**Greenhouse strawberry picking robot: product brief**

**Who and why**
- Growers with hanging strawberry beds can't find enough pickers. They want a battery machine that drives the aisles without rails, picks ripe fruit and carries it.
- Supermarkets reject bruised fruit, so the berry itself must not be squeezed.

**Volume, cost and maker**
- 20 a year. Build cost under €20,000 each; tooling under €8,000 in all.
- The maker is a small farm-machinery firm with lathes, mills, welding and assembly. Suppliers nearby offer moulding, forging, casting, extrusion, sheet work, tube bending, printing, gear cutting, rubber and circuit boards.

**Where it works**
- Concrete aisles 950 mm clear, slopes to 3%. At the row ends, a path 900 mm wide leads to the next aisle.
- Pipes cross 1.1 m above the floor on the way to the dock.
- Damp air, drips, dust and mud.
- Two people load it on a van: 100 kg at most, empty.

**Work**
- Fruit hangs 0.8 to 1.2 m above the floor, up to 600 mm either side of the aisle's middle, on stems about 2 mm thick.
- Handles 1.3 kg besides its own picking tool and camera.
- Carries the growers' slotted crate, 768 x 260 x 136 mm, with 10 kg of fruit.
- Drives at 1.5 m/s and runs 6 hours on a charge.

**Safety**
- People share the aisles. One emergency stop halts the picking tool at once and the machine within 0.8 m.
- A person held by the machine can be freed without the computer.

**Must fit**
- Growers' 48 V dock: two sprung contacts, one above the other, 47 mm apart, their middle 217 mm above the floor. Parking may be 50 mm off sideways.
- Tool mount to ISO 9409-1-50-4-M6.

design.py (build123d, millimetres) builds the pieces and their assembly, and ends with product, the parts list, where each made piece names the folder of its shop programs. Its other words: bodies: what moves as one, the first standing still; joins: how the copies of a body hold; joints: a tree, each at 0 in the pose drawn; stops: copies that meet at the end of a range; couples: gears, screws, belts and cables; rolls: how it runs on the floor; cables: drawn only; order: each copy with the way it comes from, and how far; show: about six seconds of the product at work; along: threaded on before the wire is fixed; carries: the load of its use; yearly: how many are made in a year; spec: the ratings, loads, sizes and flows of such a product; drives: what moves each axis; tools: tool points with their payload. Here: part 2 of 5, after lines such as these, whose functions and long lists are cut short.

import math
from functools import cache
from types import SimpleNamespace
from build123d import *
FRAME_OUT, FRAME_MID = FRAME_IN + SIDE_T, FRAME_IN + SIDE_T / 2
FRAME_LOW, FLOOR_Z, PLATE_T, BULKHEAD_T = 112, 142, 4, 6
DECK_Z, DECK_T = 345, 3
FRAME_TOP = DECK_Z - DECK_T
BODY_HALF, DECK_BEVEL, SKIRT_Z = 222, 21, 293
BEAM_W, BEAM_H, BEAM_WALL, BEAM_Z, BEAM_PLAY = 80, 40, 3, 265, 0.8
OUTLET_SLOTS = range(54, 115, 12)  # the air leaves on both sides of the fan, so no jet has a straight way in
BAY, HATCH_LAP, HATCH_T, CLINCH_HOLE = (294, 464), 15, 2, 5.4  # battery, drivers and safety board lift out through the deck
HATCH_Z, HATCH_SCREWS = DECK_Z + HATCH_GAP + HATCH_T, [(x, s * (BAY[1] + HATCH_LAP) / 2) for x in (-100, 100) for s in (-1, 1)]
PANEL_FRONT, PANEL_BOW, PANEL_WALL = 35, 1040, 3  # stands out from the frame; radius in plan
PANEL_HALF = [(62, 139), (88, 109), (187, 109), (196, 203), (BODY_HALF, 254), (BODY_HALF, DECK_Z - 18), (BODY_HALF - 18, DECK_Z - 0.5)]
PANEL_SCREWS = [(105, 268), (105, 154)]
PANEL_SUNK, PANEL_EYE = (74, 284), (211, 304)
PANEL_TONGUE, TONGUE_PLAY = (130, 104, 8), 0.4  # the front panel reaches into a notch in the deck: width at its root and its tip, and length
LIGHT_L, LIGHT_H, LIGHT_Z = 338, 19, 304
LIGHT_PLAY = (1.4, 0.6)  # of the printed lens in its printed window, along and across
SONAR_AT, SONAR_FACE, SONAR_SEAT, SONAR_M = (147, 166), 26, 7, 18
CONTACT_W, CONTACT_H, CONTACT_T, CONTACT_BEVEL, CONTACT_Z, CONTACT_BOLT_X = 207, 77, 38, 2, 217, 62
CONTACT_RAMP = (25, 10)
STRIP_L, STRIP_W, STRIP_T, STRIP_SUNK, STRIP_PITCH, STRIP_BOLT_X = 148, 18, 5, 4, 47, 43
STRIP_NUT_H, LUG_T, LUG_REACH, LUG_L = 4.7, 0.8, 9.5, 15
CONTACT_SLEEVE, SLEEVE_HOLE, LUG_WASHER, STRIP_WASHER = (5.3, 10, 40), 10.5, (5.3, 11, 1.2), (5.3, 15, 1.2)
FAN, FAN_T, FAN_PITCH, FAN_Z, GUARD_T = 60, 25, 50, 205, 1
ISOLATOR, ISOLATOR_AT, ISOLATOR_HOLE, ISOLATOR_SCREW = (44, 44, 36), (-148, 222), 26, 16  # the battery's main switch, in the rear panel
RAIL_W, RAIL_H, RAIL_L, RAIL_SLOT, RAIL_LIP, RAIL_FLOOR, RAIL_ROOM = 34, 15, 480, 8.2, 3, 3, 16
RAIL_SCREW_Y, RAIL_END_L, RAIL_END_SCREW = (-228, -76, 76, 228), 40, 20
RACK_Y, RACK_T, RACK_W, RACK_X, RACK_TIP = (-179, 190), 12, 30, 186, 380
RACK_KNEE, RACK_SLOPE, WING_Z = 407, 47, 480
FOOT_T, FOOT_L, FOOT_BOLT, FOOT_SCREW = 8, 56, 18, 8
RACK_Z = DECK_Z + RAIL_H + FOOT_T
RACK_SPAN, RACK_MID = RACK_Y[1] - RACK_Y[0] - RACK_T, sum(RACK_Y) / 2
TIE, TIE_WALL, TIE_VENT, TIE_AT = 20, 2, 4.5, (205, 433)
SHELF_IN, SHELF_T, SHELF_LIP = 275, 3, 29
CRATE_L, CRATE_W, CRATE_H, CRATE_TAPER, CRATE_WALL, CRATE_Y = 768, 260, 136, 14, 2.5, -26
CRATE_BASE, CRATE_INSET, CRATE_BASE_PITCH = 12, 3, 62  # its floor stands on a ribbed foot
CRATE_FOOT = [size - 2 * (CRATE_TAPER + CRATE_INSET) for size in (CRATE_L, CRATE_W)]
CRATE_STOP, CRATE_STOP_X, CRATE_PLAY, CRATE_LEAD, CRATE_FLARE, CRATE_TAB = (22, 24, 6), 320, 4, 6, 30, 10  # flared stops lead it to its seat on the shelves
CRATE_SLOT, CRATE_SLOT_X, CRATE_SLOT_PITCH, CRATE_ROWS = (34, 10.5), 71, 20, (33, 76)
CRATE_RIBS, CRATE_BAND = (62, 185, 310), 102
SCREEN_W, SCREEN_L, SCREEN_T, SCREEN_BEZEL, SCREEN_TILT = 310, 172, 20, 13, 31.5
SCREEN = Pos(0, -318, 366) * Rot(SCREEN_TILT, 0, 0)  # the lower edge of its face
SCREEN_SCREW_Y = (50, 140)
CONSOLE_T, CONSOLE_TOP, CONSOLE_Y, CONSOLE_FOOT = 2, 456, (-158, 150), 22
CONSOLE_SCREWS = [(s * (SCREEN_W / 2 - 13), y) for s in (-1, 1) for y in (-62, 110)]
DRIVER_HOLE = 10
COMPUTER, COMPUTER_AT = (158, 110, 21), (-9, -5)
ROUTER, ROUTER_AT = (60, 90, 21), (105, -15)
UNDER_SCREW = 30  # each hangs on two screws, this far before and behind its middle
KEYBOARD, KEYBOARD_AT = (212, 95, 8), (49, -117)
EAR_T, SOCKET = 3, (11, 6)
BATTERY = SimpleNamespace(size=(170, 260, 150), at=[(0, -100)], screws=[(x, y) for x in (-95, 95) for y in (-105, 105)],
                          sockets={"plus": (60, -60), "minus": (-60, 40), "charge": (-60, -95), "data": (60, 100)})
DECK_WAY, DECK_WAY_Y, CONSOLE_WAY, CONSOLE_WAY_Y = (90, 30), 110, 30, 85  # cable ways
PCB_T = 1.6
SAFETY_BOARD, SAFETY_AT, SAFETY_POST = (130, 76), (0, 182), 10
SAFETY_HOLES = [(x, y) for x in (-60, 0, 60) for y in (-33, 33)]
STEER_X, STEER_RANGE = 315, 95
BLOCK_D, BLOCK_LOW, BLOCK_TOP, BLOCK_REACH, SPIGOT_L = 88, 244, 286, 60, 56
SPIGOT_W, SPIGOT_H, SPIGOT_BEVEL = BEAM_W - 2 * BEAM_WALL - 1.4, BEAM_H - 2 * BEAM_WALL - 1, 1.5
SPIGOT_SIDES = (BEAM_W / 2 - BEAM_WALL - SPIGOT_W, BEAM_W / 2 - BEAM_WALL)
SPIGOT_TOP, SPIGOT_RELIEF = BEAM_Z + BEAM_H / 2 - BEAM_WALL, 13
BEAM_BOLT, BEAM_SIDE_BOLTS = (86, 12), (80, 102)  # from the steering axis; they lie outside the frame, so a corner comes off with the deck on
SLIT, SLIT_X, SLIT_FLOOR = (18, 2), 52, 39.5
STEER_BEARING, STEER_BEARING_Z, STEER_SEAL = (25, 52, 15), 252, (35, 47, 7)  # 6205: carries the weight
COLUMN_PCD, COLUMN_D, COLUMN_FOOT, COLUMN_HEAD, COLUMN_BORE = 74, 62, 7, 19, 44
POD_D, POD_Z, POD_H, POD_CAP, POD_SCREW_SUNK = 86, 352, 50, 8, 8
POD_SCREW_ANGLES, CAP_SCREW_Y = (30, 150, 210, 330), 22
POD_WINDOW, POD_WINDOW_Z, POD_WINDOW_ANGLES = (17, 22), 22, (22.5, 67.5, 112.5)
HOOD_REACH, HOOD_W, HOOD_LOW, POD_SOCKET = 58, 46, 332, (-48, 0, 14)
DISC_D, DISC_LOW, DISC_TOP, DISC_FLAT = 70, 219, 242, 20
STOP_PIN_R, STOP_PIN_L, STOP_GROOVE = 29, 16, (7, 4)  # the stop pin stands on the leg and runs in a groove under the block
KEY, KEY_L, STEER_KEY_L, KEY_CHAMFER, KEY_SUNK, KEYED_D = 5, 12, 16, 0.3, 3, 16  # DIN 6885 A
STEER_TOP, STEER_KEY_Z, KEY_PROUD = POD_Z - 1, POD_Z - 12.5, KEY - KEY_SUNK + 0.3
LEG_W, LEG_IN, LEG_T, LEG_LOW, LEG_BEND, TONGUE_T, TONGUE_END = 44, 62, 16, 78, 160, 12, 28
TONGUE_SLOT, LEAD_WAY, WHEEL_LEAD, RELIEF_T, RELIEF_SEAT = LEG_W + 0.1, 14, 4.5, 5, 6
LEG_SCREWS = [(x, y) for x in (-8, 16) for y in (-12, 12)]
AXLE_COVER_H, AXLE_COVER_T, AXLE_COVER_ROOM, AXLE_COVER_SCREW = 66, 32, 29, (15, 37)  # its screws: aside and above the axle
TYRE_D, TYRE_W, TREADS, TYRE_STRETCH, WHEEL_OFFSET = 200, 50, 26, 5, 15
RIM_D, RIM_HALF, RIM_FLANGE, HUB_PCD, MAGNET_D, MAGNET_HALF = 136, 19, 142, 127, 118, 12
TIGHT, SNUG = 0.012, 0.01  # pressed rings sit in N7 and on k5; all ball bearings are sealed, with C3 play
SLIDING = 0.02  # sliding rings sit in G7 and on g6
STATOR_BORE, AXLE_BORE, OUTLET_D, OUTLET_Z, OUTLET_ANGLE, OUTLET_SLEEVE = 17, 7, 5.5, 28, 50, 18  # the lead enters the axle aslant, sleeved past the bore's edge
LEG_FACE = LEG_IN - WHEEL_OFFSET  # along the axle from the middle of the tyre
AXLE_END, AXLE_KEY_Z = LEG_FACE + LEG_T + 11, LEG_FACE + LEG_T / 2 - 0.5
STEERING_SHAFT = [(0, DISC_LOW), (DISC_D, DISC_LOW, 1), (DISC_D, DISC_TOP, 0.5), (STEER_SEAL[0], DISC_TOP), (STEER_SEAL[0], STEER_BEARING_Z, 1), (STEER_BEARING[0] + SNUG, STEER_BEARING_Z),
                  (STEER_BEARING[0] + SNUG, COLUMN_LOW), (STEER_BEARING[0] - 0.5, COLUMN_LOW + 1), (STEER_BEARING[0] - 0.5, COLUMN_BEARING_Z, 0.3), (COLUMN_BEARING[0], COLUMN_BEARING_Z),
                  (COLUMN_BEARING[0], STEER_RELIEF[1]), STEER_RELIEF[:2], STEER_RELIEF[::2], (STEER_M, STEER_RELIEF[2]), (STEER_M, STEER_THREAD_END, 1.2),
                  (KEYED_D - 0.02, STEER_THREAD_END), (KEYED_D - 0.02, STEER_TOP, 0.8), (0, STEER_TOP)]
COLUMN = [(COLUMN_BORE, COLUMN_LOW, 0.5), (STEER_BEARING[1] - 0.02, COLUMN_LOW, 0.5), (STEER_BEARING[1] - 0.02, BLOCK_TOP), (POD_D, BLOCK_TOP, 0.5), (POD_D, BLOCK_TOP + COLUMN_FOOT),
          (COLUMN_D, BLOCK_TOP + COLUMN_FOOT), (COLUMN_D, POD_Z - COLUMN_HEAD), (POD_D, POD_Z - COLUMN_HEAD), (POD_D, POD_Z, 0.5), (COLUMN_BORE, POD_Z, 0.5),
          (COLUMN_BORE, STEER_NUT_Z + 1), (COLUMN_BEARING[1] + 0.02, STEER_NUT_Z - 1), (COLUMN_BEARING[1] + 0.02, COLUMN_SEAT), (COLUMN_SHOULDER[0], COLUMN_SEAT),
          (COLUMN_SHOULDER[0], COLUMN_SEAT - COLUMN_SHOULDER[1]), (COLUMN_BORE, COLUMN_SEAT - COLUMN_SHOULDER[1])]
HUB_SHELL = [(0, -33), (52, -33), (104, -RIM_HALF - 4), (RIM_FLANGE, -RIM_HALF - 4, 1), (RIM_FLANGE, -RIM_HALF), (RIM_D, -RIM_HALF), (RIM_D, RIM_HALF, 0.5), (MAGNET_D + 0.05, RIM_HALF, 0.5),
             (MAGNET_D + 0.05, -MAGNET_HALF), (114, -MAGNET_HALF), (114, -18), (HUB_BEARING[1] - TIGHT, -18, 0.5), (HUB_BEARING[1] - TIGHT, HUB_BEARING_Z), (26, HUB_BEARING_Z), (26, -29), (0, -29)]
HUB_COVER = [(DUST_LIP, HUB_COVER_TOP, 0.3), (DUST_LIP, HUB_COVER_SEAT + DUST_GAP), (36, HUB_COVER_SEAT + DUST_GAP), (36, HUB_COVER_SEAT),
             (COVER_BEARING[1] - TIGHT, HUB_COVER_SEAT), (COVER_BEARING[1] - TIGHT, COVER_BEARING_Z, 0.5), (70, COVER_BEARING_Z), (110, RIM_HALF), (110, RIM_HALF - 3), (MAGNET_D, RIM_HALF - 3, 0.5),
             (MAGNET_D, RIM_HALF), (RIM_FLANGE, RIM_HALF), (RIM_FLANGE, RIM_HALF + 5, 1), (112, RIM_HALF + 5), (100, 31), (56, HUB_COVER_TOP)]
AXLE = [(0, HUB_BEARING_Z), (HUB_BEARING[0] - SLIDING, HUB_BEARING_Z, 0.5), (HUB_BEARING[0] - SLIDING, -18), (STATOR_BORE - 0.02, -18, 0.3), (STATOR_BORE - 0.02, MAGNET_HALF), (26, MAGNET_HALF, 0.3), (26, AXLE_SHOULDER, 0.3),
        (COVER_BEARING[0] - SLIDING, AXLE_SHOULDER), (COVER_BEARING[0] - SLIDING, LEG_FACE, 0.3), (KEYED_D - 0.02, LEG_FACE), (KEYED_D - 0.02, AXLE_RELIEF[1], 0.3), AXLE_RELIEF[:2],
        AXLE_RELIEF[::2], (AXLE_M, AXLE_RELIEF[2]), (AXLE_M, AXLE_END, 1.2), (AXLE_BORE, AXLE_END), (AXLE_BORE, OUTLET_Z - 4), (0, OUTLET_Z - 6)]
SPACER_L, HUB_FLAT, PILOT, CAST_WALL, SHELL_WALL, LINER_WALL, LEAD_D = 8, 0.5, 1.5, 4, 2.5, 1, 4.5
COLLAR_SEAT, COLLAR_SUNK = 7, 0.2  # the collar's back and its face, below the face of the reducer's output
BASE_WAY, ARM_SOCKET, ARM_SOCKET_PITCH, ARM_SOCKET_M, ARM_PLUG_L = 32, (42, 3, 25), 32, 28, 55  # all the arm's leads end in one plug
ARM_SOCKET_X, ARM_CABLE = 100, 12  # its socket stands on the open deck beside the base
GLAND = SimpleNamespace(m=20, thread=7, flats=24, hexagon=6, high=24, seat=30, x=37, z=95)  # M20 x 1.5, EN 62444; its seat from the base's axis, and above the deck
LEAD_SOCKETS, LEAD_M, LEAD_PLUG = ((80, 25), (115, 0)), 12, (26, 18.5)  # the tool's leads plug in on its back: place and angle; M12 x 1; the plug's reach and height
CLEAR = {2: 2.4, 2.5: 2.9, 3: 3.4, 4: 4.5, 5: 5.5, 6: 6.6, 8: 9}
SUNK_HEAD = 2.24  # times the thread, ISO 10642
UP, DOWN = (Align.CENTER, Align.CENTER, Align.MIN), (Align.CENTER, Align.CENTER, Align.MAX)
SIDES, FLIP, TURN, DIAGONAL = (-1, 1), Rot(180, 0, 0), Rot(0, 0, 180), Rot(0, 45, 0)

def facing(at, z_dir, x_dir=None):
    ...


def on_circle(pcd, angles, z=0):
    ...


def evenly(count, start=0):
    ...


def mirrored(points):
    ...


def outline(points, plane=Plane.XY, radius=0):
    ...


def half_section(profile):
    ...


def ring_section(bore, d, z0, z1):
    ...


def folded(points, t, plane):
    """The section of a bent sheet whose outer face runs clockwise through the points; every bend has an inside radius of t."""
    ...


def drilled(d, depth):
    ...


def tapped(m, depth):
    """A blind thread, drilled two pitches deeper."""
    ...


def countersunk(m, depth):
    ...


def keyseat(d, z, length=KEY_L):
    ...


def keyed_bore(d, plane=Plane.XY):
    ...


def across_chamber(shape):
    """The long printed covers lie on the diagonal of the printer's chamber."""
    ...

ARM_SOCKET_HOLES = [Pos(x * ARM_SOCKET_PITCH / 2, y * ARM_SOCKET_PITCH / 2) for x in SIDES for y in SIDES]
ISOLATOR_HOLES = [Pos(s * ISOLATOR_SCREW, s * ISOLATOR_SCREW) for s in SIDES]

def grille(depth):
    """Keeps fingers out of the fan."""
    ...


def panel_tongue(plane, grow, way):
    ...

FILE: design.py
def make_console():
    """Carries the screen and the computer, and covers the arm's controller."""
    t, half, (front, rear) = CONSOLE_T, SCREEN_W / 2 + 0.2 + CONSOLE_T, CONSOLE_Y
    toe, heel, peak = ((SCREEN * Pos(0, y, z)).position for y, z in ((0, 0), (0, -SCREEN_T), (SCREEN_L, 0)))
    side = [(half, CONSOLE_TOP), (half, HATCH_Z), (half - CONSOLE_FOOT - t, HATCH_Z)]
    with BuildPart() as console:
        extrude(folded([(-x, z) for x, z in side[::-1]] + side, t, Plane.XZ.offset(-rear)), rear - front)
        cheek = [(front, HATCH_Z + 3 * t), (heel.Y, HATCH_Z + 3 * t), (toe.Y, toe.Z), (peak.Y - 3 * t / math.tan(math.radians(SCREEN_TILT)), peak.Z - 3 * t), (front, CONSOLE_TOP - 3 * t)]
        for x in (-half, half - t):
            extrude(outline(cheek, Plane.YZ.offset(x)), t, dir=(1, 0, 0))
        extrude(folded([(rear, CONSOLE_TOP), (rear + 3 * t, CONSOLE_TOP), (rear + 3 * t, HATCH_Z + 1)], t, Plane.YZ), half - 3 * t, both=True)
        with BuildSketch(Plane.XZ.offset(-rear - 3 * t)):  # vents
            with Locations((0, 400)):
                with GridLocations(14, 0, 16, 1):
                    SlotOverall(50, 5, rotation=90)
        extrude(amount=t, mode=Mode.SUBTRACT)
        with Locations([(x, y, CONSOLE_TOP) for x, y in CONSOLE_SCREWS]):  # the driver reaches its feet through its top, which plugs close
            drilled(DRIVER_HOLE, t)
            drilled(CLEAR[4] + 0.5, CONSOLE_TOP - HATCH_Z)
        with Locations([SCREEN * at * Pos(0, 0, t + 1) for at in SCREEN_HOLES]):
            drilled(CLEAR[3], t + 2)
        with Locations([(x, y + s * UNDER_SCREW, CONSOLE_TOP) for x, y in (COMPUTER_AT, ROUTER_AT) for s in SIDES]):
            drilled(CLEAR[3], t)
        with Locations((0, CONSOLE_WAY_Y, CONSOLE_TOP)):
            drilled(CONSOLE_WAY, t)
    return console.part


@cache
def make_clinch_nut():
    with BuildPart() as nut:
        revolve(half_section([(4, -0.9), (CLINCH_HOLE, -0.9), (CLINCH_HOLE, 0), (7.9, 0), (7.9, 2), (4, 2)]), Axis.Z)
    return nut.part


SCREEN_HOLES = [facing((s * SCREEN_W / 2, y, -SCREEN_T / 2 - 2), (s, 0, 0)) for s in SIDES for y in SCREEN_SCREW_Y]
UNDER_HOLES = [Pos(0, s * UNDER_SCREW) * FLIP for s in SIDES]


def make_screen():
    with BuildPart() as screen:
        Box(SCREEN_W, SCREEN_L, SCREEN_T, align=(Align.CENTER, Align.MIN, Align.MAX))
        fillet(screen.edges().filter_by(Axis.Z), 2)
        with Locations((0, SCREEN_L / 2)):
            Box(SCREEN_W - 2 * SCREEN_BEZEL, SCREEN_L - 2 * SCREEN_BEZEL, 2, align=DOWN, mode=Mode.SUBTRACT)
        with Locations(SCREEN_HOLES):
            drilled(3, 8)
        with Locations([facing((x, 0, -SCREEN_T / 2), (0, -1, 0)) for x in (-115, -103, -91, 91, 103, 115)]):  # menu keys
            drilled(4, 1)
    return screen.part


def make_screen_glass():
    with BuildPart() as glass:
        with Locations((0, SCREEN_L / 2, -0.5)):
            Box(SCREEN_W - 2 * SCREEN_BEZEL - 2.4, SCREEN_L - 2 * SCREEN_BEZEL - 2.4, 1.5, align=DOWN)
    return glass.part


def make_computer():
    wide, deep, high = COMPUTER
    with BuildPart() as case:
        Box(wide, deep, high, align=UP)
        with Locations((0, 0, high)):
            with GridLocations(8.4, 0, 18, 1):  # cooling fins
                Box(5, deep, high - 4, align=DOWN, mode=Mode.SUBTRACT)
        with Locations((0, 0, 0)):
            Box(wide - 16, deep - 16, high - 8, align=UP)
        with Locations(UNDER_HOLES):
            drilled(3, 8)
    return case.part


def make_router():
    with BuildPart() as case:
        Box(*ROUTER, align=UP)
        fillet(case.edges().filter_by(Axis.Y), 3)
        with Locations([(x, -ROUTER[1] / 2, ROUTER[2] / 2) for x in (-9, 0, 9, 18)]):  # ports
            Box(3, 6, 11, mode=Mode.SUBTRACT)
        with Locations(facing((-21, -ROUTER[1] / 2, ROUTER[2] / 2), (0, -1, 0))):
            drilled(8, 4)
        with Locations(UNDER_HOLES):
            drilled(3, 8)
    return case.part


def make_keyboard():
    with BuildPart() as board:
        Box(KEYBOARD[0], KEYBOARD[1], KEYBOARD[2] - 1.5, align=UP)
        fillet(board.edges().filter_by(Axis.Z), 6)
        with GridLocations(16.5, 17, 12, 5):
            Box(14, 14, KEYBOARD[2], align=UP)
    return board.part


def make_mouse():
    with BuildPart() as mouse:
        for z, x, a, b in ((0, 0, 38, 21), (5, 0, 47, 27), (13, -1, 48, 28), (21, -3, 38, 22), (26, -5, 20, 12), (27.5, -6, 6, 4)):
            with BuildSketch(Plane.XY.offset(z)):
                with Locations((x, 0)):
                    Ellipse(a, b)
        loft()
        split(bisect_by=Plane.XY)
    return mouse.part


@cache
def make_button(head, rise, mushroom=False):
    """A 16 mm panel switch; the panel's face is z = 0."""
    top = [(20, 5), (12, 5), (12, rise - 13), (head, rise - 13), (head, rise, 5)] if mushroom else [(20, 3), (head, 3), (head, rise, 1.5)]
    with BuildPart() as button:
        revolve(half_section([(0, -24), (14, -24), (14, -11), (16, -11), (16, 0), (20, 0), *top, (0, rise)]), Axis.Z)
    return button.part


def make_stop_collar():
    with BuildPart() as collar:
        revolve(half_section([(16.2, 0), (22, 0), (36, 8), (36, 17), (33, 17), (33, 9), (21, 2), (21, 1), (16.2, 1)]), Axis.Z)
    return collar.part


# ---------------------------------------------------------------- end panels: drawn flat, seen from outside; z = 0 lies on the bulkhead
def bow(x, inset=0):
    """How far the panel's face stands out at x."""
    return PANEL_FRONT - PANEL_BOW + math.sqrt((PANEL_BOW - inset) ** 2 - x * x)


def bowed(half, inset, back):
    """The plan of all that lies between z = back and the panel's face, or a face inset from it."""
    with BuildSketch(Plane.XZ) as plan:
        with BuildLine():
            ThreePointArc((-half, bow(half, inset)), (0, bow(0, inset)), (half, bow(half, inset)))
            Polyline((half, bow(half, inset)), (half, back), (-half, back), (-half, bow(half, inset)))
        make_face()
    return plan.sketch


def panel_body(inset):
    with BuildPart() as body:
        with BuildSketch():
            add(outline([(-x, y) for x, y in PANEL_HALF[::-1]] + PANEL_HALF, radius=7))
            if inset:
                offset(amount=-inset)
        extrude(amount=PANEL_FRONT + 1)
        extrude(bowed(BODY_HALF + 1, inset, 0), DECK_Z + 1, dir=(0, 1, 0), mode=Mode.INTERSECT)
        if not inset:
            fillet(body.faces().sort_by(Axis.Z)[-1].edges(), 2.5)
    return body.part


PANEL_SCREW_Z, PANEL_SUNK_Z = bow(PANEL_SCREWS[0][0]) - 0.6, 20


def end_panel(front):
    with BuildPart() as panel:
        add(panel_body(0))
        add(panel_body(PANEL_WALL), mode=Mode.SUBTRACT)
        for (x, y), d in [*((p, 14) for p in mirrored(PANEL_SCREWS)), *((p, 19) for p in mirrored([PANEL_SUNK]))]:  # posts that stand on the bulkhead
            with Locations((x, y)):
                Cylinder(d / 2, bow(x, PANEL_WALL / 2), align=UP)
        with Locations([(x, y, PANEL_SCREW_Z) for x, y in mirrored(PANEL_SCREWS)]):
            countersunk(5, PANEL_SCREW_Z)
            Cylinder(SUNK_HEAD * 5 / 2, 5, align=UP, mode=Mode.SUBTRACT)
        with Locations([(x, y, PANEL_FRONT) for x, y in mirrored([PANEL_SUNK])]):
            drilled(14, PANEL_FRONT - PANEL_SUNK_Z)
            drilled(CLEAR[5], PANEL_FRONT)
        with Locations([(x, y, PANEL_FRONT) for x, y in mirrored([PANEL_EYE])]):
            drilled(6, PANEL_FRONT)
        with Locations([(x, y, SONAR_FACE) for x, y in mirrored([SONAR_AT])]):
            Cone(15, 12.5, SONAR_SEAT, align=DOWN)
            Cylinder(12.5, 5, align=UP, mode=Mode.SUBTRACT)
            drilled(SONAR_M + 0.5, SONAR_SEAT)
        with Locations((0, LIGHT_Z)):
            Box(LIGHT_L + LIGHT_PLAY[0], LIGHT_H + LIGHT_PLAY[1], PANEL_FRONT + 1, align=UP, mode=Mode.SUBTRACT)
        with BuildPart(mode=Mode.SUBTRACT):  # the seams that run on from both edges of the light bar
            with Locations([(0, LIGHT_Z + s * (LIGHT_H / 2 + 0.8)) for s in SIDES]):
                Box(2 * BODY_HALF + 2, 1.5, PANEL_FRONT + 1, align=UP)
            extrude(bowed(BODY_HALF + 2, 0.8, -1), DECK_Z, dir=(0, 1, 0), mode=Mode.SUBTRACT)
        if front:
            extrude(panel_tongue(Plane.XZ.offset(-PANEL_HALF[-1][1]), -TONGUE_PLAY, -1), PANEL_HALF[-1][1] - FRAME_TOP - TONGUE_PLAY / 2, dir=(0, -1, 0))
        with BuildSketch():
            if not front:
                with Locations(ISOLATOR_AT):
                    Circle(ISOLATOR_HOLE / 2 + 2)
            with Locations((0, CONTACT_Z)):
                if front:
                    RectangleRounded(CONTACT_W + 5, CONTACT_H + 4, 5)
                else:  # air outlet
                    with Locations(mirrored([(x, 0) for x in OUTLET_SLOTS])):
                        SlotOverall(CONTACT_H - 10, 5, rotation=90)
        extrude(amount=PANEL_FRONT + 1, mode=Mode.SUBTRACT)
    return panel.part


def make_front_panel():
    return across_chamber(end_panel(True))


def make_rear_panel():
    return across_chamber(end_panel(False))


@cache
def make_light_lens():
    with BuildPart() as lens:
        extrude(bowed(LIGHT_L / 2, 0, 0), LIGHT_H / 2, both=True)
        with BuildPart():  # the flange that is bonded behind the panel
            extrude(bowed(LIGHT_L / 2 + 5, PANEL_WALL, 0), LIGHT_H / 2 + 4, both=True)
            with Locations(mirrored([(PANEL_SUNK[0], PANEL_SUNK[1] - LIGHT_Z)])):
                Cylinder(10, PANEL_FRONT, align=UP, mode=Mode.SUBTRACT)
        extrude(bowed(LIGHT_L / 2 + 6, PANEL_WALL + 2, -1), LIGHT_H, both=True, mode=Mode.SUBTRACT)
    return lens.part


@cache
def make_led_strip():
    with BuildPart() as strip:
        extrude(bowed(LIGHT_L / 2 - 4, PANEL_WALL + 2, 0), 5, both=True)
        extrude(bowed(LIGHT_L / 2, PANEL_WALL + 5, -1), 6, both=True, mode=Mode.SUBTRACT)
    return strip.part


@cache
def make_sonar():
    with BuildPart() as sonar:
        revolve(half_section([(0, -20), (SONAR_M, -20), (SONAR_M, 0), (24, 0), (24, 4, 1.5), (17, 4), (17, 3), (15, 3), (15, 4), (0, 4)]), Axis.Z)
        with Locations([(0, s * 4, 4) for s in SIDES]):
            drilled(2.5, 1)
    return sonar.part


def make_contact_block():
    with BuildPart() as block:
        with BuildSketch():
            RectangleRounded(CONTACT_W, CONTACT_H, 5)
        extrude(amount=CONTACT_T)
        chamfer(block.faces().sort_by(Axis.Z)[-1].edges(), CONTACT_BEVEL)
        for s in SIDES:
            ramp = [(s * (CONTACT_W / 2 - CONTACT_RAMP[0]), CONTACT_T), (s * CONTACT_W / 2, CONTACT_T - CONTACT_RAMP[1]), (s * CONTACT_W / 2, CONTACT_T)]
            extrude(outline(ramp, Plane.XZ), CONTACT_H, both=True, mode=Mode.SUBTRACT)
        with BuildSketch(Plane.XY.offset(CONTACT_T)):
            with GridLocations(0, STRIP_PITCH, 1, 2):
                RectangleRounded(STRIP_L + 0.4, STRIP_W + 0.4, 3.2)
        extrude(amount=-STRIP_SUNK, mode=Mode.SUBTRACT)
        with Locations((0, 0, CONTACT_T)):
            with GridLocations(2 * CONTACT_BOLT_X, 0, 2, 1):
                countersunk(6, CONTACT_T)
            with GridLocations(0, STRIP_PITCH, 1, 2):
                with Locations((-STRIP_BOLT_X, 0)):
                    drilled(SLEEVE_HOLE, CONTACT_T)
                with Locations((STRIP_BOLT_X, 0)):
                    drilled(CLEAR[5], CONTACT_T)
    return block.part


@cache
def make_contact_strip():
    with BuildPart() as strip:
        with BuildSketch():
            RectangleRounded(STRIP_L, STRIP_W, 3)
        extrude(amount=-STRIP_T)
        with GridLocations(2 * STRIP_BOLT_X, 0, 2, 1):
            countersunk(5, STRIP_T)
    return strip.part


@cache
def make_strip_lug():
    with BuildPart() as lug:
        with BuildSketch():
            Circle(4.75)
            Rectangle(LUG_REACH, 5, align=(Align.MIN, Align.CENTER))
            Circle(2.65, mode=Mode.SUBTRACT)
        extrude(amount=LUG_T)
        with Locations((LUG_REACH, 0, 0)):
            Box(LUG_T, 5, 4, align=(Align.MAX, Align.CENTER, Align.MIN))
        with Locations((LUG_REACH, 0, LUG_L)):
            Cylinder(3, LUG_L - 3, align=DOWN)
    return lug.part


def make_fan():
    with BuildPart() as fan:
        with BuildSketch():
            RectangleRounded(FAN, FAN, 4)
            Circle(FAN / 2 - 1.5, mode=Mode.SUBTRACT)
        extrude(amount=FAN_T)
        Cylinder(13, FAN_T - 2, align=UP)
        with PolarLocations(FAN / 4 + 5, 7):
            with Locations(Location((0, 0, FAN_T / 2), (40, 0, 0))):
                Box(FAN / 2 - 12, 14, 1.2)
        with Locations((0, 0, FAN_T)):
            with GridLocations(FAN_PITCH, FAN_PITCH, 2, 2):
                drilled(CLEAR[4], FAN_T)
    return fan.part


def make_fan_guard():
    with BuildPart() as guard:
        with BuildSketch():
            RectangleRounded(FAN, FAN, 4)
        extrude(amount=-GUARD_T)
        grille(GUARD_T)
        with GridLocations(FAN_PITCH, FAN_PITCH, 2, 2):
            drilled(CLEAR[4], GUARD_T)
    return guard.part


# ---------------------------------------------------------------- electrics inside
def eared_box(unit, fins=0):
    wide, deep, high = unit.size
    ears = [max(size, 2 * max(abs(p[k]) for p in unit.screws) + 12) for k, size in enumerate((wide, deep))]
    with BuildPart() as box:
        Box(wide, deep, high, align=UP)
        fillet(box.edges().filter_by(Axis.Z), 4)
        Box(*ears, EAR_T, align=UP)
        if fins:
            with Locations((0, 0, high)):
                with GridLocations(wide / (fins + 1), 0, fins, 1):
                    Box(wide / (fins + 1) / 2, deep, high / 4, align=DOWN, mode=Mode.SUBTRACT)
        with Locations(list(unit.sockets.values())):
            Box(SOCKET[0], SOCKET[0], high + SOCKET[1], align=UP)
        with Locations([(x, y, EAR_T) for x, y in unit.screws]):
            drilled(CLEAR[4], EAR_T)
    return box.part


def make_battery():
    with BuildPart() as pack:
        add(eared_box(BATTERY))
        with Locations((0, 0, BATTERY.size[2])):  # handle
            Box(20, 120, 28, align=UP)
            Box(20, 100, 20, align=UP, mode=Mode.SUBTRACT)
    return pack.part


def make_main_switch():
    """z = 0 lies on the inside of the bulkhead."""
    with BuildPart() as switch:
        Box(*ISOLATOR, align=DOWN)
        fillet(switch.edges().filter_by(Axis.Z), 4)
        Cylinder(ISOLATOR_HOLE / 2 - 0.2, BULKHEAD_T + 24, align=UP)
        Box(ISOLATOR_HOLE - 3, 7, BULKHEAD_T + 38, align=UP)  # its key
        with Locations(ISOLATOR_HOLES):
            drilled(4, 8)
    return switch.part


def make_arm_socket():
    wide, t, deep = ARM_SOCKET
    with BuildPart() as socket:
        with BuildSketch():
            RectangleRounded(wide, wide, 4)
        extrude(amount=t)
        Cylinder(BASE_WAY / 2 - 0.25, deep, align=DOWN)
        Cylinder(ARM_SOCKET_M / 2, 15, align=UP)
        with Locations([at * Pos(0, 0, t) for at in ARM_SOCKET_HOLES]):
            drilled(CLEAR[3], t)
    return socket.part


def make_arm_plug():
    m = ARM_SOCKET_M
    with BuildPart() as plug:
        revolve(half_section([(m, 5), (m + 6, 5, 0.5), (m + 6, 25, 1), (m, 25), (m, ARM_PLUG_L, 3), (0, ARM_PLUG_L), (0, 15), (m, 15)]), Axis.Z)
    return plug.part


def make_base_gland():
    with BuildPart() as gland:
        with BuildSketch(Plane.XY, Plane.XY.offset(GLAND.hexagon + 4)):  # body and dome nut
            RegularPolygon(GLAND.flats / 2, 6, major_radius=False)
        extrude(amount=GLAND.hexagon)
        revolve(half_section([(0, -GLAND.thread), (GLAND.m, -GLAND.thread, 1), (GLAND.m, 0), (GLAND.flats - 2, 0), (GLAND.flats - 2, GLAND.high, 3), (0, GLAND.high)]), Axis.Z)
        Hole(ARM_CABLE / 2)
    return gland.part


def make_lead_socket():
    with BuildPart() as socket:
        Cylinder(LEAD_M / 2, 2 * LEAD_M)
        with BuildSketch():
            RegularPolygon(LEAD_M / 2 + 1.5, 6, major_radius=False)
        extrude(amount=3)
    return socket.part


def make_lead_plug():
    reach, high = LEAD_PLUG
    with BuildPart() as plug:
        revolve(half_section([(LEAD_M, 4), (LEAD_M + 3, 4, 0.5), (LEAD_M + 3, high + 5.5, 1.5), (0, high + 5.5), (0, LEAD_M), (LEAD_M, LEAD_M)]), Axis.Z)
        with Locations(facing((0, 0, high), (1, 0, 0))):
            Cone(5, 4, reach, align=UP)
    return plug.part


def make_safety_board():
    with BuildPart() as board:
        Box(*SAFETY_BOARD, PCB_T, align=UP)
        with Locations([(x, y, PCB_T) for x, y in SAFETY_HOLES]):
            drilled(3.2, PCB_T)
    return board.part


# ---------------------------------------------------------------- rails, rack and crate
RAIL_HALF = [(RAIL_ROOM / 2, RAIL_FLOOR), (RAIL_ROOM / 2, RAIL_H - RAIL_LIP), (RAIL_SLOT / 2, RAIL_H - RAIL_LIP), (RAIL_SLOT / 2, RAIL_H), (RAIL_W / 2 - 1.5, RAIL_H), (RAIL_W / 2, RAIL_H - 1.5), (RAIL_W / 2, 0)]
RAIL_OUTLINE = RAIL_HALF + [(-x, z) for x, z in RAIL_HALF[::-1]]
RAIL_VOIDS = [[(s * x, z) for x, z in ((10.5, 2.5), (14.5, 2.5), (14.5, RAIL_H - 2.5), (10.5, RAIL_H - 2.5))] for s in SIDES]


@cache
def make_deck_rail():
    with BuildPart() as rail:
        extrude(outline(RAIL_OUTLINE, Plane.XZ), RAIL_L / 2, both=True)
        for void in RAIL_VOIDS:
            extrude(outline(void, Plane.XZ), RAIL_L / 2, both=True, mode=Mode.SUBTRACT)
        with Locations([(0, y, RAIL_FLOOR) for y in RAIL_SCREW_Y]):
            drilled(CLEAR[4], RAIL_FLOOR)
    return rail.part


@cache
def make_rail_end():
    with BuildPart() as end:
        Box(RAIL_W, RAIL_END_L, RAIL_H, align=(Align.CENTER, Align.MIN, Align.MIN))
        chamfer(end.faces().sort_by(Axis.Y)[-1].edges().sort_by(Axis.Z)[-1], 4)
        fillet(end.edges().filter_by(Axis.Y).group_by(Axis.Z)[-1], 1.5)
        with Locations((0, RAIL_END_SCREW, RAIL_H)):
            drilled(13, RAIL_H - RAIL_FLOOR)
            drilled(CLEAR[4], RAIL_H)
    return end.part


@cache
def make_slot_nut():
    with BuildPart() as nut:
        Box(RAIL_ROOM - 2.5, 16, 4.5, align=DOWN)
        Box(RAIL_SLOT - 0.4, 16, RAIL_LIP - 0.5, align=UP)
        Hole(2.5)
    return nut.part


@cache
def make_rack_foot():
    with BuildPart() as foot:
        with BuildSketch():
            RectangleRounded(RAIL_W + 6, FOOT_L, 4)
        extrude(amount=FOOT_T)
        with Locations([(FRAME_MID - RACK_X, s * FOOT_BOLT, FOOT_T) for s in SIDES]):
            drilled(CLEAR[5], FOOT_T)
        with Locations([Pos(s * FOOT_SCREW, 0) * FLIP for s in SIDES]):
            countersunk(5, FOOT_T)
    return foot.part


@cache
def make_rack_bracket():
    """Drawn flat: x from the middle of the robot, y the height above the floor."""
    inner, outer = RACK_X - RACK_W / 2, RACK_X + RACK_W / 2
    wing = outer + (WING_Z - RACK_KNEE) / math.tan(math.radians(RACK_SLOPE))
    knee, elbow = (RACK_W * math.tan(math.radians(a / 2)) for a in (90 - RACK_SLOPE, RACK_SLOPE))
    with BuildPart() as bracket:
        extrude(outline([(inner, RACK_Z), (outer, RACK_Z), (outer, RACK_KNEE), (wing, WING_Z), (RACK_TIP, WING_Z), (RACK_TIP, WING_Z + RACK_W),
                         (wing - elbow, WING_Z + RACK_W), (inner, RACK_KNEE + knee)], radius=1.5), RACK_T / 2, both=True)
        with Locations([facing((RACK_X + s * FOOT_SCREW, RACK_Z, 0), (0, -1, 0)) for s in SIDES]):
            tapped(5, 15)
    return bracket.part


@cache
def make_rack_tie():
    with BuildPart() as tie:
        Box(TIE, RACK_SPAN, TIE)
        Box(TIE - 2 * TIE_WALL, RACK_SPAN, TIE - 2 * TIE_WALL, mode=Mode.SUBTRACT)
        with Locations(Pos(0, 0, -TIE / 2) * FLIP):  # vent
            drilled(TIE_VENT, TIE_WALL)
    return tie.part


def rack_shelf(side):
    edge = RACK_TIP - 2
    points = [(edge, SHELF_LIP), (edge, 0), (SHELF_IN, 0)] if side > 0 else [(-SHELF_IN, 0), (-edge, 0), (-edge, SHELF_LIP)]
    with BuildPart() as shelf:
        extrude(folded(points, SHELF_T, Plane.XZ), RACK_SPAN / 2, both=True)
        with Locations([(side * CRATE_STOP_X, CRATE_Y - RACK_MID + s * (CRATE_FOOT[1] / 2 + CRATE_PLAY + CRATE_STOP[0] / 2)) for s in SIDES]):  # take the tabs of the stops
            Box(CRATE_STOP[2] + 0.4, CRATE_TAB + 0.4, SHELF_T, align=UP, mode=Mode.SUBTRACT)
    return shelf.part


def make_left_shelf():
    return rack_shelf(-1)


def make_right_shelf():
    return rack_shelf(1)


def make_crate_stop():
    """Drawn flat: x away from the crate, y above the shelf."""
    long, high, t = CRATE_STOP
    with BuildPart() as stop:
        with BuildSketch():
            add(outline([(0, 0), (long, 0), (long, high), ((high - CRATE_LEAD) * math.tan(math.radians(CRATE_FLARE)), high), (0, CRATE_LEAD)], radius=1.5))
            with Locations((long / 2, 0)):
                Rectangle(CRATE_TAB, SHELF_T, align=(Align.CENTER, Align.MAX))
        extrude(amount=t / 2, both=True)
    return stop.part


def crate_body(inset):
    with BuildPart() as body:
        for z, less in ((CRATE_BASE + inset, 2 * CRATE_TAPER), (CRATE_H, 10)):
            with BuildSketch(Plane.XY.offset(z)):
                RectangleRounded(CRATE_L - less - 2 * inset, CRATE_W - less - 2 * inset, 16 - inset)
        loft()
    return body.part


def make_crate():
    with BuildPart() as crate:
        add(crate_body(0))
        for z, less in ((CRATE_H - 4, 0), (CRATE_BAND, 8)):  # rim and band
            with BuildSketch(Plane.XY.offset(z)):
                RectangleRounded(CRATE_L - less, CRATE_W - less, 18)
            extrude(amount=3 if less else 4)
        for x, in mirrored([(x,) for x in CRATE_RIBS]):
            extrude(outline([(CRATE_TAPER - 1 - CRATE_W / 2, CRATE_BASE + 1), (CRATE_W / 2 - CRATE_TAPER + 1, CRATE_BASE + 1), (CRATE_W / 2 - 1, CRATE_H - 2), (1 - CRATE_W / 2, CRATE_H - 2)], Plane.YZ.offset(x)), 1.2, both=True)
        add(crate_body(CRATE_WALL), mode=Mode.SUBTRACT)
        with BuildSketch(Plane.XZ):
            with Locations(mirrored([(CRATE_SLOT_X + k * CRATE_SLOT_PITCH + 4 * (k > 5) - 1, z) for k in range(12) for z in CRATE_ROWS])):
                SlotOverall(*CRATE_SLOT, rotation=90)
        extrude(amount=CRATE_W, both=True, mode=Mode.SUBTRACT)
        with BuildSketch(Plane.YZ):  # hand holes and end slots
            with Locations((0, CRATE_ROWS[1] + 4)):
                SlotOverall(100, 28)
            with Locations((0, CRATE_ROWS[0])):
                with GridLocations(CRATE_SLOT_PITCH, 0, 9, 1):
                    SlotOverall(*CRATE_SLOT, rotation=90)
        extrude(amount=CRATE_L, both=True, mode=Mode.SUBTRACT)
        with BuildSketch():
            RectangleRounded(*CRATE_FOOT, 12)
            RectangleRounded(*(size - 2 * CRATE_WALL for size in CRATE_FOOT), 12 - CRATE_WALL, mode=Mode.SUBTRACT)
            with GridLocations(CRATE_BASE_PITCH, 0, 11, 1):  # the ribs under its floor
                Rectangle(CRATE_WALL, CRATE_FOOT[1])
        extrude(amount=CRATE_BASE)
    return crate.part


# ---------------------------------------------------------------- steering
COLUMN_HOLES = on_circle(COLUMN_PCD, evenly(6))

POD_HOLES = on_circle(COLUMN_PCD, POD_SCREW_ANGLES)
POD_CAP_HOLES = [Pos(0, s * CAP_SCREW_Y, POD_H) for s in SIDES]
BEAM_HOLES = [Pos(-BEAM_BOLT[0], s * BEAM_BOLT[1], SPIGOT_TOP) for s in SIDES]
BEAM_SIDE_HOLES = [facing((-x, SPIGOT_SIDES[1], BEAM_Z), (0, 1, 0)) for x in BEAM_SIDE_BOLTS]


@cache
def make_corner_block():
    with BuildPart() as block:
        with BuildSketch(Plane.XY.offset(BLOCK_LOW)):
            Circle(BLOCK_D / 2)
            with BuildLine():
                Polyline((0, BLOCK_D / 2), (-BLOCK_REACH, BEAM_W / 2 + 1), (-BLOCK_REACH, -BEAM_W / 2 - 1), (0, -BLOCK_D / 2), close=True)
            make_face()
        extrude(amount=BLOCK_TOP - BLOCK_LOW)
        with BuildSketch(Plane.XY.offset(SPIGOT_TOP)) as spigot:  # plugs into the cross beam
            with Locations((-BLOCK_REACH, sum(SPIGOT_SIDES) / 2)):
                Rectangle(SPIGOT_L, SPIGOT_W, align=(Align.MAX, Align.CENTER))
            chamfer(spigot.vertices().group_by(Axis.X)[0], 3)
        extrude(amount=-SPIGOT_H)
        with Locations([(-BLOCK_REACH - SPIGOT_RELIEF / 2, y, SPIGOT_TOP) for y in SPIGOT_SIDES]):  # reliefs that let the beam's end seat
            drilled(SPIGOT_RELIEF, SPIGOT_H)
        with BuildSketch(Plane.YZ.offset(-BLOCK_REACH - SPIGOT_RELIEF / 2)):
            with Locations([(y, z) for y in SPIGOT_SIDES for z in (SPIGOT_TOP - SPIGOT_H, SPIGOT_TOP)]):
                RegularPolygon(SPIGOT_BEVEL, 4)
        extrude(amount=-SPIGOT_L, mode=Mode.SUBTRACT)
        with BuildSketch([Plane.XZ.offset(y) for y in (SLIT_FLOOR, -BLOCK_D / 2)]):
            with Locations((-SLIT_X, BEAM_Z)):
                SlotOverall(*SLIT, rotation=90)
        extrude(amount=BLOCK_D / 2 - SLIT_FLOOR, mode=Mode.SUBTRACT)
        revolve(half_section([(0, BLOCK_LOW), (STEER_SEAL[1], BLOCK_LOW), (STEER_SEAL[1], STEER_BEARING_Z), (STEER_BEARING[1], STEER_BEARING_Z),
                              (STEER_BEARING[1], BLOCK_TOP - 0.5), (STEER_BEARING[1] + 1, BLOCK_TOP), (0, BLOCK_TOP)]), Axis.Z, mode=Mode.SUBTRACT)
        with BuildSketch(Plane.XY.offset(BLOCK_LOW)):  # ends the steering 4 degrees past its range
            with BuildLine(mode=Mode.PRIVATE) as path:
                CenterArc((0, 0), STOP_PIN_R, -STEER_RANGE - 3, 2 * STEER_RANGE + 6)
            SlotArc(path.edge(), STOP_GROOVE[0])
        extrude(amount=STOP_GROOVE[1], mode=Mode.SUBTRACT)
        with Locations([Pos(0, 0, BLOCK_TOP) * at for at in COLUMN_HOLES]):
            tapped(4, 12)
        with Locations(BEAM_HOLES + BEAM_SIDE_HOLES):
            tapped(6, 16)
    return block.part


@cache
def make_shaft_seal():
    bore, d, wide = STEER_SEAL[0], STEER_SEAL[1] + 0.2, STEER_SEAL[2]  # with the oversize of ISO 6194
    with BuildPart() as seal:
        revolve(half_section([(bore, 0), (d, 0), (d, wide, 0.5), (d - 4, wide), (d - 4, 2), (bore + 5, 2), (bore + 5, wide - 1), (bore, wide - 1)]), Axis.Z)
    return seal.part


@cache
def make_steering_shaft():
    with BuildPart() as shaft:
        revolve(half_section(STEERING_SHAFT), Axis.Z)
        with Locations((0, 0, DISC_LOW)):
            Box(DISC_D + 2, TONGUE_SLOT, TONGUE_T, align=UP, mode=Mode.SUBTRACT)
        with Locations((-DISC_FLAT, 0, DISC_LOW)):
            Box(DISC_D, DISC_D, DISC_TOP - DISC_LOW, align=(Align.MAX, Align.CENTER, Align.MIN), mode=Mode.SUBTRACT)
        with Locations([Pos(x, y, DISC_LOW + TONGUE_T) * FLIP for x, y in LEG_SCREWS]):
            drilled(6, DISC_TOP - DISC_LOW - TONGUE_T)
        with Locations((STOP_PIN_R, 0, DISC_TOP)):
            drilled(6, DISC_TOP - DISC_LOW)
        extrude(keyseat(KEYED_D, STEER_KEY_Z, STEER_KEY_L), KEY, mode=Mode.SUBTRACT)
    return shaft.part


@cache
def make_column():
    with BuildPart() as column:
        revolve(half_section(COLUMN), Axis.Z)
        with Locations((0, 0, POD_Z)):
            with Locations(COLUMN_HOLES):
                drilled(8, COLUMN_HEAD)  # ways for the driver
                drilled(CLEAR[4], POD_Z - BLOCK_TOP)
            with Locations(POD_HOLES):
                drilled(4, COLUMN_HEAD)
    return column.part


@cache
def make_steering_case():
    with BuildPart() as case:
        revolve(half_section([(31, -3), (COLUMN_BORE - 0.05, -3, 0.5), (COLUMN_BORE - 0.05, 0), (POD_D, 0, 0.8), (POD_D, POD_H), (0, POD_H), (0, 20.5), (50.1, 20.5), (50.1, 9.9), (31, 9.9)]), Axis.Z)
        with Locations(POD_SOCKET):
            Box(12, 18, 20, align=UP)
        with Locations([Rot(0, 0, s * angle) * Pos(POD_D / 2, 0, POD_WINDOW_Z) for s in SIDES for angle in POD_WINDOW_ANGLES]):  # cooling windows
            Box(6, *POD_WINDOW, mode=Mode.SUBTRACT)
        with Locations([Pos(0, 0, POD_H) * at for at in POD_HOLES]):
            drilled(7.6, POD_SCREW_SUNK)
            drilled(CLEAR[4], POD_H)
        with Locations(POD_CAP_HOLES):
            drilled(3, 7)
    return case.part


@cache
def make_steering_output():
    with BuildPart() as hub:
        revolve(half_section([(0, -21), (30.9, -21, 1), (30.9, 10), (50, 10), (50, 20.4), (0, 20.4)]), Axis.Z)
        extrude(keyed_bore(KEYED_D), -21, mode=Mode.SUBTRACT)
    return hub.part


@cache
def make_pod_cap():
    top, low = POD_H + POD_CAP, HOOD_LOW - POD_Z
    with BuildPart() as cap:
        with BuildSketch(Plane.XY.offset(low)) as plan:
            Circle(POD_D / 2)
            Rectangle(HOOD_REACH, HOOD_W, align=(Align.MAX, Align.CENTER))
            fillet(plan.vertices(), 7)
        extrude(amount=top - low)
        fillet(cap.faces().sort_by(Axis.Z)[-1].edges(), 6)
        with BuildSketch(Plane.XY.offset(low)):
            Circle(POD_D / 2 + 0.5)
            with Locations((SHELL_WALL - HOOD_REACH, 0)):
                RectangleRounded(HOOD_REACH, HOOD_W - 2 * SHELL_WALL, 4.5, align=(Align.MIN, Align.CENTER))
        extrude(amount=POD_H - low, mode=Mode.SUBTRACT)
        with Locations([Pos(0, 0, POD_CAP) * at for at in POD_CAP_HOLES]):
            countersunk(3, POD_CAP)
    return cap.part


# ---------------------------------------------------------------- leg and hub motor; along the axle, +z is inboard and +x is up
WHEEL = facing((-WHEEL_OFFSET, 0, TYRE_D / 2), (-1, 0, 0), (0, 0, 1))
LEG_BACK = WHEEL * Pos(0, 0, LEG_FACE + LEG_T)
AXLE_COVER_HOLES = [Pos(AXLE_COVER_SCREW[1], s * AXLE_COVER_SCREW[0]) for s in SIDES]
OUTLET = Pos(0, 0, OUTLET_Z) * Rot(0, 180 - OUTLET_ANGLE, 0)
HUB_HOLES = on_circle(HUB_PCD, evenly(6, 15), RIM_HALF)


@cache
def make_leg():
    back, shelf = -LEG_IN - LEG_T, DISC_LOW + TONGUE_T
    with BuildPart() as leg:
        with BuildSketch(Plane.XZ) as side:
            with BuildLine():
                Polyline((-LEG_IN, LEG_BEND), (-LEG_IN, LEG_LOW), (back, LEG_LOW), (back, LEG_BEND))
                TangentArc((back, LEG_BEND), (-44, DISC_TOP - 1), tangent=(0, 1))
                Polyline((-44, DISC_TOP - 1), (-DISC_FLAT - 12, DISC_TOP - 1), (-DISC_FLAT - 2, shelf), (TONGUE_END, shelf), (TONGUE_END, DISC_LOW), (-38, DISC_LOW))
                TangentArc((-LEG_IN, LEG_BEND), (-38, DISC_LOW), tangent=(0, 1))
            make_face()
            fillet([side.vertices().sort_by_distance(p)[0] for p in ((-38, DISC_LOW), (-DISC_FLAT - 2, shelf))], 8.5)
            fillet(side.vertices().group_by(Axis.Y)[0], 3)
        extrude(amount=LEG_W / 2, both=True)
        extrude(keyed_bore(KEYED_D, Plane(LEG_BACK)), -LEG_T, mode=Mode.SUBTRACT)
        with Locations([LEG_BACK * at for at in AXLE_COVER_HOLES]):
            tapped(4, 11)
        with Locations([Pos(x, y, DISC_LOW) * FLIP for x, y in LEG_SCREWS]):
            countersunk(6, TONGUE_T)
    return leg.part


@cache
def make_axle_cover():
    low = LEG_LOW + 2 - TYRE_D / 2
    with BuildPart() as cover:
        with BuildSketch():
            with Locations((low, 0)):
                RectangleRounded(AXLE_COVER_H, LEG_W, 3, align=(Align.MIN, Align.CENTER))
        extrude(amount=AXLE_COVER_T)
        with BuildSketch():  # room for the nut and the lead
            with Locations((low + 4, 0)):
                RectangleRounded(44, LEG_W - 8, 6, align=(Align.MIN, Align.CENTER))
            Rectangle(AXLE_COVER_H, LEAD_WAY, align=(Align.MIN, Align.CENTER))
        extrude(amount=AXLE_COVER_ROOM, mode=Mode.SUBTRACT)
        with Locations([(AXLE_COVER_SCREW[1], s * LEAD_WAY / 2, AXLE_COVER_ROOM) for s in SIDES]):  # seats of the lead relief
            drilled(RELIEF_SEAT, AXLE_COVER_ROOM)
        with Locations([Pos(0, 0, AXLE_COVER_T) * at for at in AXLE_COVER_HOLES]):
            drilled(8, 5)
            drilled(CLEAR[4], AXLE_COVER_T)
    return cover.part


@cache
def make_lead_relief():
    """Seated across the axle cover's channel, it closes the channel and grips the wheel's lead"""
    with BuildPart() as block:
        with BuildSketch():
            Rectangle(LEAD_WAY + 4, AXLE_COVER_ROOM, align=(Align.CENTER, Align.MIN))
            with Locations((0, AXLE_COVER_ROOM)):
                SlotOverall(12.5, WHEEL_LEAD - 0.5, rotation=90, mode=Mode.SUBTRACT)
        extrude(amount=RELIEF_T / 2, both=True)
    return block.part


@cache
def make_axle():
    with BuildPart() as axle:
        revolve(half_section(AXLE), Axis.Z)
        extrude(keyseat(STATOR_BORE, 0), KEY, mode=Mode.SUBTRACT)
        extrude(keyseat(KEYED_D, AXLE_KEY_Z), KEY, mode=Mode.SUBTRACT)
        with Locations(OUTLET):
            Cylinder(OUTLET_D / 2, 20, align=UP, mode=Mode.SUBTRACT)
    return axle.part


@cache
def make_hub_shell():
    with BuildPart() as shell:
        revolve(half_section(HUB_SHELL), Axis.Z)
        with Locations(HUB_HOLES):
            tapped(4, 10)
    return shell.part


@cache
def make_hub_cover():
    with BuildPart() as cover:
        revolve(half_section(HUB_COVER), Axis.Z)
        with Locations([at * Pos(0, 0, 5) for at in HUB_HOLES]):
            countersunk(4, 5)
    return cover.part


@cache
def make_hub_stator():
    with BuildPart() as stator:
        revolve(half_section([(0, -MAGNET_HALF), (32, -MAGNET_HALF), (32, -3), (66, -3), (66, -11), (105, -11), (105, 11), (66, 11), (66, 3), (32, 3), (32, MAGNET_HALF), (0, MAGNET_HALF)]), Axis.Z)
        with PolarLocations(43, 27):  # coils
            Box(14, 7, 30)
        extrude(keyed_bore(STATOR_BORE), MAGNET_HALF, both=True, mode=Mode.SUBTRACT)
    return stator.part


@cache
def make_hub_magnets():
    with BuildPart() as ring:
        revolve(ring_section(106.4, MAGNET_D, -MAGNET_HALF, MAGNET_HALF), Axis.Z)
        with PolarLocations(53.2, 30):
            Box(5, 1, 2 * MAGNET_HALF, mode=Mode.SUBTRACT)
    return ring.part


@cache
def make_tyre():
    """Its bore is drawn as moulded, before it is stretched onto the rim."""
    r, half, bead, bore = TYRE_D / 2, TYRE_W / 2, RIM_FLANGE / 2 + 0.5, (RIM_D - TYRE_STRETCH) / 2
    with BuildPart() as tyre:
        with BuildSketch(Plane.XZ):
            with BuildLine():
                Polyline((r - 13, -half), (bead + 4, -half), (bead, -RIM_HALF), (bore, -RIM_HALF), (bore, RIM_HALF), (bead, RIM_HALF), (bead + 4, half), (r - 13, half))
                ThreePointArc((r - 13, half), (r, 0), (r - 13, -half))
            make_face()
        revolve(axis=Axis.Z)
        grooves = [Rot(0, 0, a) * Pos(r - 2.9, 0, s * 13.5) * Rot(0, -s * 27, 0) * Rot(-s * 42, 0, 0) for s in SIDES for a in evenly(TREADS, 90 * s / TREADS)]
        with Locations(grooves):  # herringbone tread
            Box(8, 5, 30, mode=Mode.SUBTRACT)
        with Locations([at * Pos(0, 0, s * half) for s in SIDES for at in on_circle(2 * bead + 17, evenly(TREADS))]):  # cushioning cells
            Cylinder(2.8, 14, mode=Mode.SUBTRACT)
    return tyre.part


# ---------------------------------------------------------------- arm joints
def flange_holes(j):
    return on_circle(j.pcd, evenly(j.n, 180 / j.n))


def output_holes(j):
    return on_circle(j.out_pcd, evenly(j.out_n, 180 / j.out_n))


def tie_holes(j):
    return on_circle(j.tie_pcd, evenly(3))


def seat_pin(j):
    return Pos(j.pcd / 2, 0)


def output_pin(j):
    return Pos(j.out_pcd / 2, 0)


def reducer_housing(j):
    top, nose, groove = j.out_z - 2, j.recess - 0.4, j.out_z - 2.5
    with BuildPart() as housing:
        revolve(half_section([(j.stub + 0.2, j.body_z), (j.body, j.body_z, 0.8), (j.body, j.foot), (j.flange, j.foot, 0.4), (j.flange, j.foot + j.flange_t), (nose, j.foot + j.flange_t),
                              (nose, groove - 1.35 * j.cord), (j.oring, groove - 1.35 * j.cord), (j.oring, groove), (nose, groove), (nose, top),
                              (j.out_d + 0.1, top), (j.out_d + 0.1, j.foot + 1), (j.stub + 0.2, j.foot + 1)]), Axis.Z)
        with Locations([Pos(0, 0, j.foot + j.flange_t) * at for at in flange_holes(j)]):
            drilled(CLEAR[j.m], j.flange_t)
    return housing.part


def reducer_output(j):
    """Its face is z = 0. Its bore leaves the end of the input shaft open, where an anvil backs it while the rotor shaft is pressed on."""
    low = j.foot + 1.1 - j.out_z
    with BuildPart() as output:
        revolve(half_section([(j.stub + 0.2, low), (j.out_d, low), (j.out_d, 0, 0.4), (j.collar, 0, 0.4), (j.collar, -COLLAR_SEAT), (j.stub + 0.2, -COLLAR_SEAT)]), Axis.Z)
        with Locations(output_holes(j)):
            drilled(j.out_m, 2.5 * j.out_m)
        with Locations(output_pin(j)):
            drilled(j.pin[0], j.pin[1] / 2)
    return output.part


def reducer_input(j):
    with BuildPart() as shaft:
        revolve(half_section([(j.hollow, j.rotor_z + 1), (j.stub, j.rotor_z + 1, 0.4), (j.stub, j.out_z - 7.5), (j.hollow, j.out_z - 7.5)]), Axis.Z)
    return shaft.part


def o_ring(j):
    with BuildPart() as ring:
        Torus((j.oring + j.cord) / 2, j.cord / 2)
    return ring.part


def sleeve_profile(j):
    shoulder, seat, lip = j.motor_z - j.stack / 2, j.bearing[1] + SLIDING, j.wave[0] - 0.4
    return [(j.flange + 0.2, j.rim, 0.3), (j.flange + 0.2, j.foot), (j.body + 0.03, j.foot, 0.3), (j.body + 0.03, j.body_z - 1), (j.stator + 0.05, j.body_z - 1, 0.5), (j.stator + 0.05, shoulder),
            (j.stator - 2.4, shoulder), (j.stator - 2.4, j.wall_z), (seat, j.wall_z, 0.5), (seat, j.wave_z), (lip, j.wave_z), (lip, j.rear_z),
            (j.sleeve - 0.04, j.rear_z, 0.8), (j.sleeve - 0.04, 0), (j.d, 0, 0.3), (j.d, j.rim, 0.5)]


def lead_way(j):
    return facing((-j.sleeve / 2, 0, j.lead_z), (-1, 0, 0))


def motor_sleeve(j):
    with BuildPart() as sleeve:
        revolve(half_section(sleeve_profile(j)), Axis.Z)
        with Locations([Pos(0, 0, j.foot) * at for at in flange_holes(j)]):
            drilled(CLEAR[j.m], j.foot)
        with Locations(Pos(0, 0, j.foot) * seat_pin(j)):
            drilled(j.pin_hole, j.foot)
        with Locations([Pos(0, 0, j.rear_z) * at * FLIP for at in tie_holes(j)]):
            tapped(j.tie_m, 4.2 * j.tie_m)
        with Locations(lead_way(j)):  # for the motor's leads
            drilled(LEAD_D, (j.sleeve - j.stator) / 2 + 2)
    return sleeve.part


def motor_stator(j):
    with BuildPart() as stator:
        revolve(ring_section(j.gap, j.stator, -j.stack / 2, j.stack / 2), Axis.Z)
        with PolarLocations((j.gap + j.stator) / 4 - 0.4, 12, start_angle=15):  # coils
            Box((j.stator - j.gap) / 2 - 3, j.gap / 5, j.coils)
    return stator.part


def motor_rotor(j):
    with BuildPart() as rotor:
        revolve(ring_section(j.rotor, j.gap - 1.2, -j.stack / 2 - 2, j.stack / 2 + 2), Axis.Z)
        with PolarLocations(j.gap / 2 - 0.6, 14):  # between the magnets
            Box(3.5, 0.5, j.stack + 4, mode=Mode.SUBTRACT)
    return rotor.part


def rotor_shaft_profile(j):
    bore, front, step = j.bearing[0] + SNUG, j.body_z - 1, j.wall_z - j.bearing[2] - 0.5
    collar = [(j.rotor - 0.03, j.wall_z + 3, 0.3), (bore + 3, j.wall_z + 3), (bore + 3, j.wall_z)] if j.rotor > bore + 3 else [(j.rotor - 0.03, j.wall_z, 0.3)]
    return [(j.stub - 0.04, front, 0.3), (j.socket, front, 0.3), (j.socket, j.rotor_z), (j.rotor - 0.03, j.rotor_z), *collar, (bore, j.wall_z), (bore, step, 0.3), (j.hub - 0.02, step),
            (j.hub - 0.02, j.brake_z), (j.ring_seat - SLIDING, j.brake_z), (j.ring_seat - SLIDING, j.rotor_end, 0.3), (j.hollow, j.rotor_end), (j.hollow, j.rotor_z + 1), (j.stub - 0.04, j.rotor_z + 1)]


def rotor_shaft(j):
    with BuildPart() as shaft:
        revolve(half_section(rotor_shaft_profile(j)), Axis.Z)
        with Locations((j.hub / 2 - HUB_FLAT, 0, j.rear_z)):  # drives the brake disc, which floats on it
            Box(2, j.hub, j.brake_l + 1, align=(Align.MIN, Align.CENTER, Align.MAX), mode=Mode.SUBTRACT)
    return shaft.part


def brake_body(j):
    """z = 0 lies on the sleeve."""
    room = j.tie_pcd - 7
    with BuildPart() as body:
        revolve(half_section([(j.hub + 7, 0), (j.brake, 0), (j.brake, -j.brake_l, 0.5), (j.hub + 2, -j.brake_l), (j.hub + 2, -7.5), (j.hub + 7, -7.5),
                              (j.hub + 7, -4.1), (room, -4.1), (room, -1.4), (j.hub + 7, -1.4)]), Axis.Z)
        with Locations(tie_holes(j)):
            drilled(CLEAR[j.tie_m], j.brake_l)
    return body.part
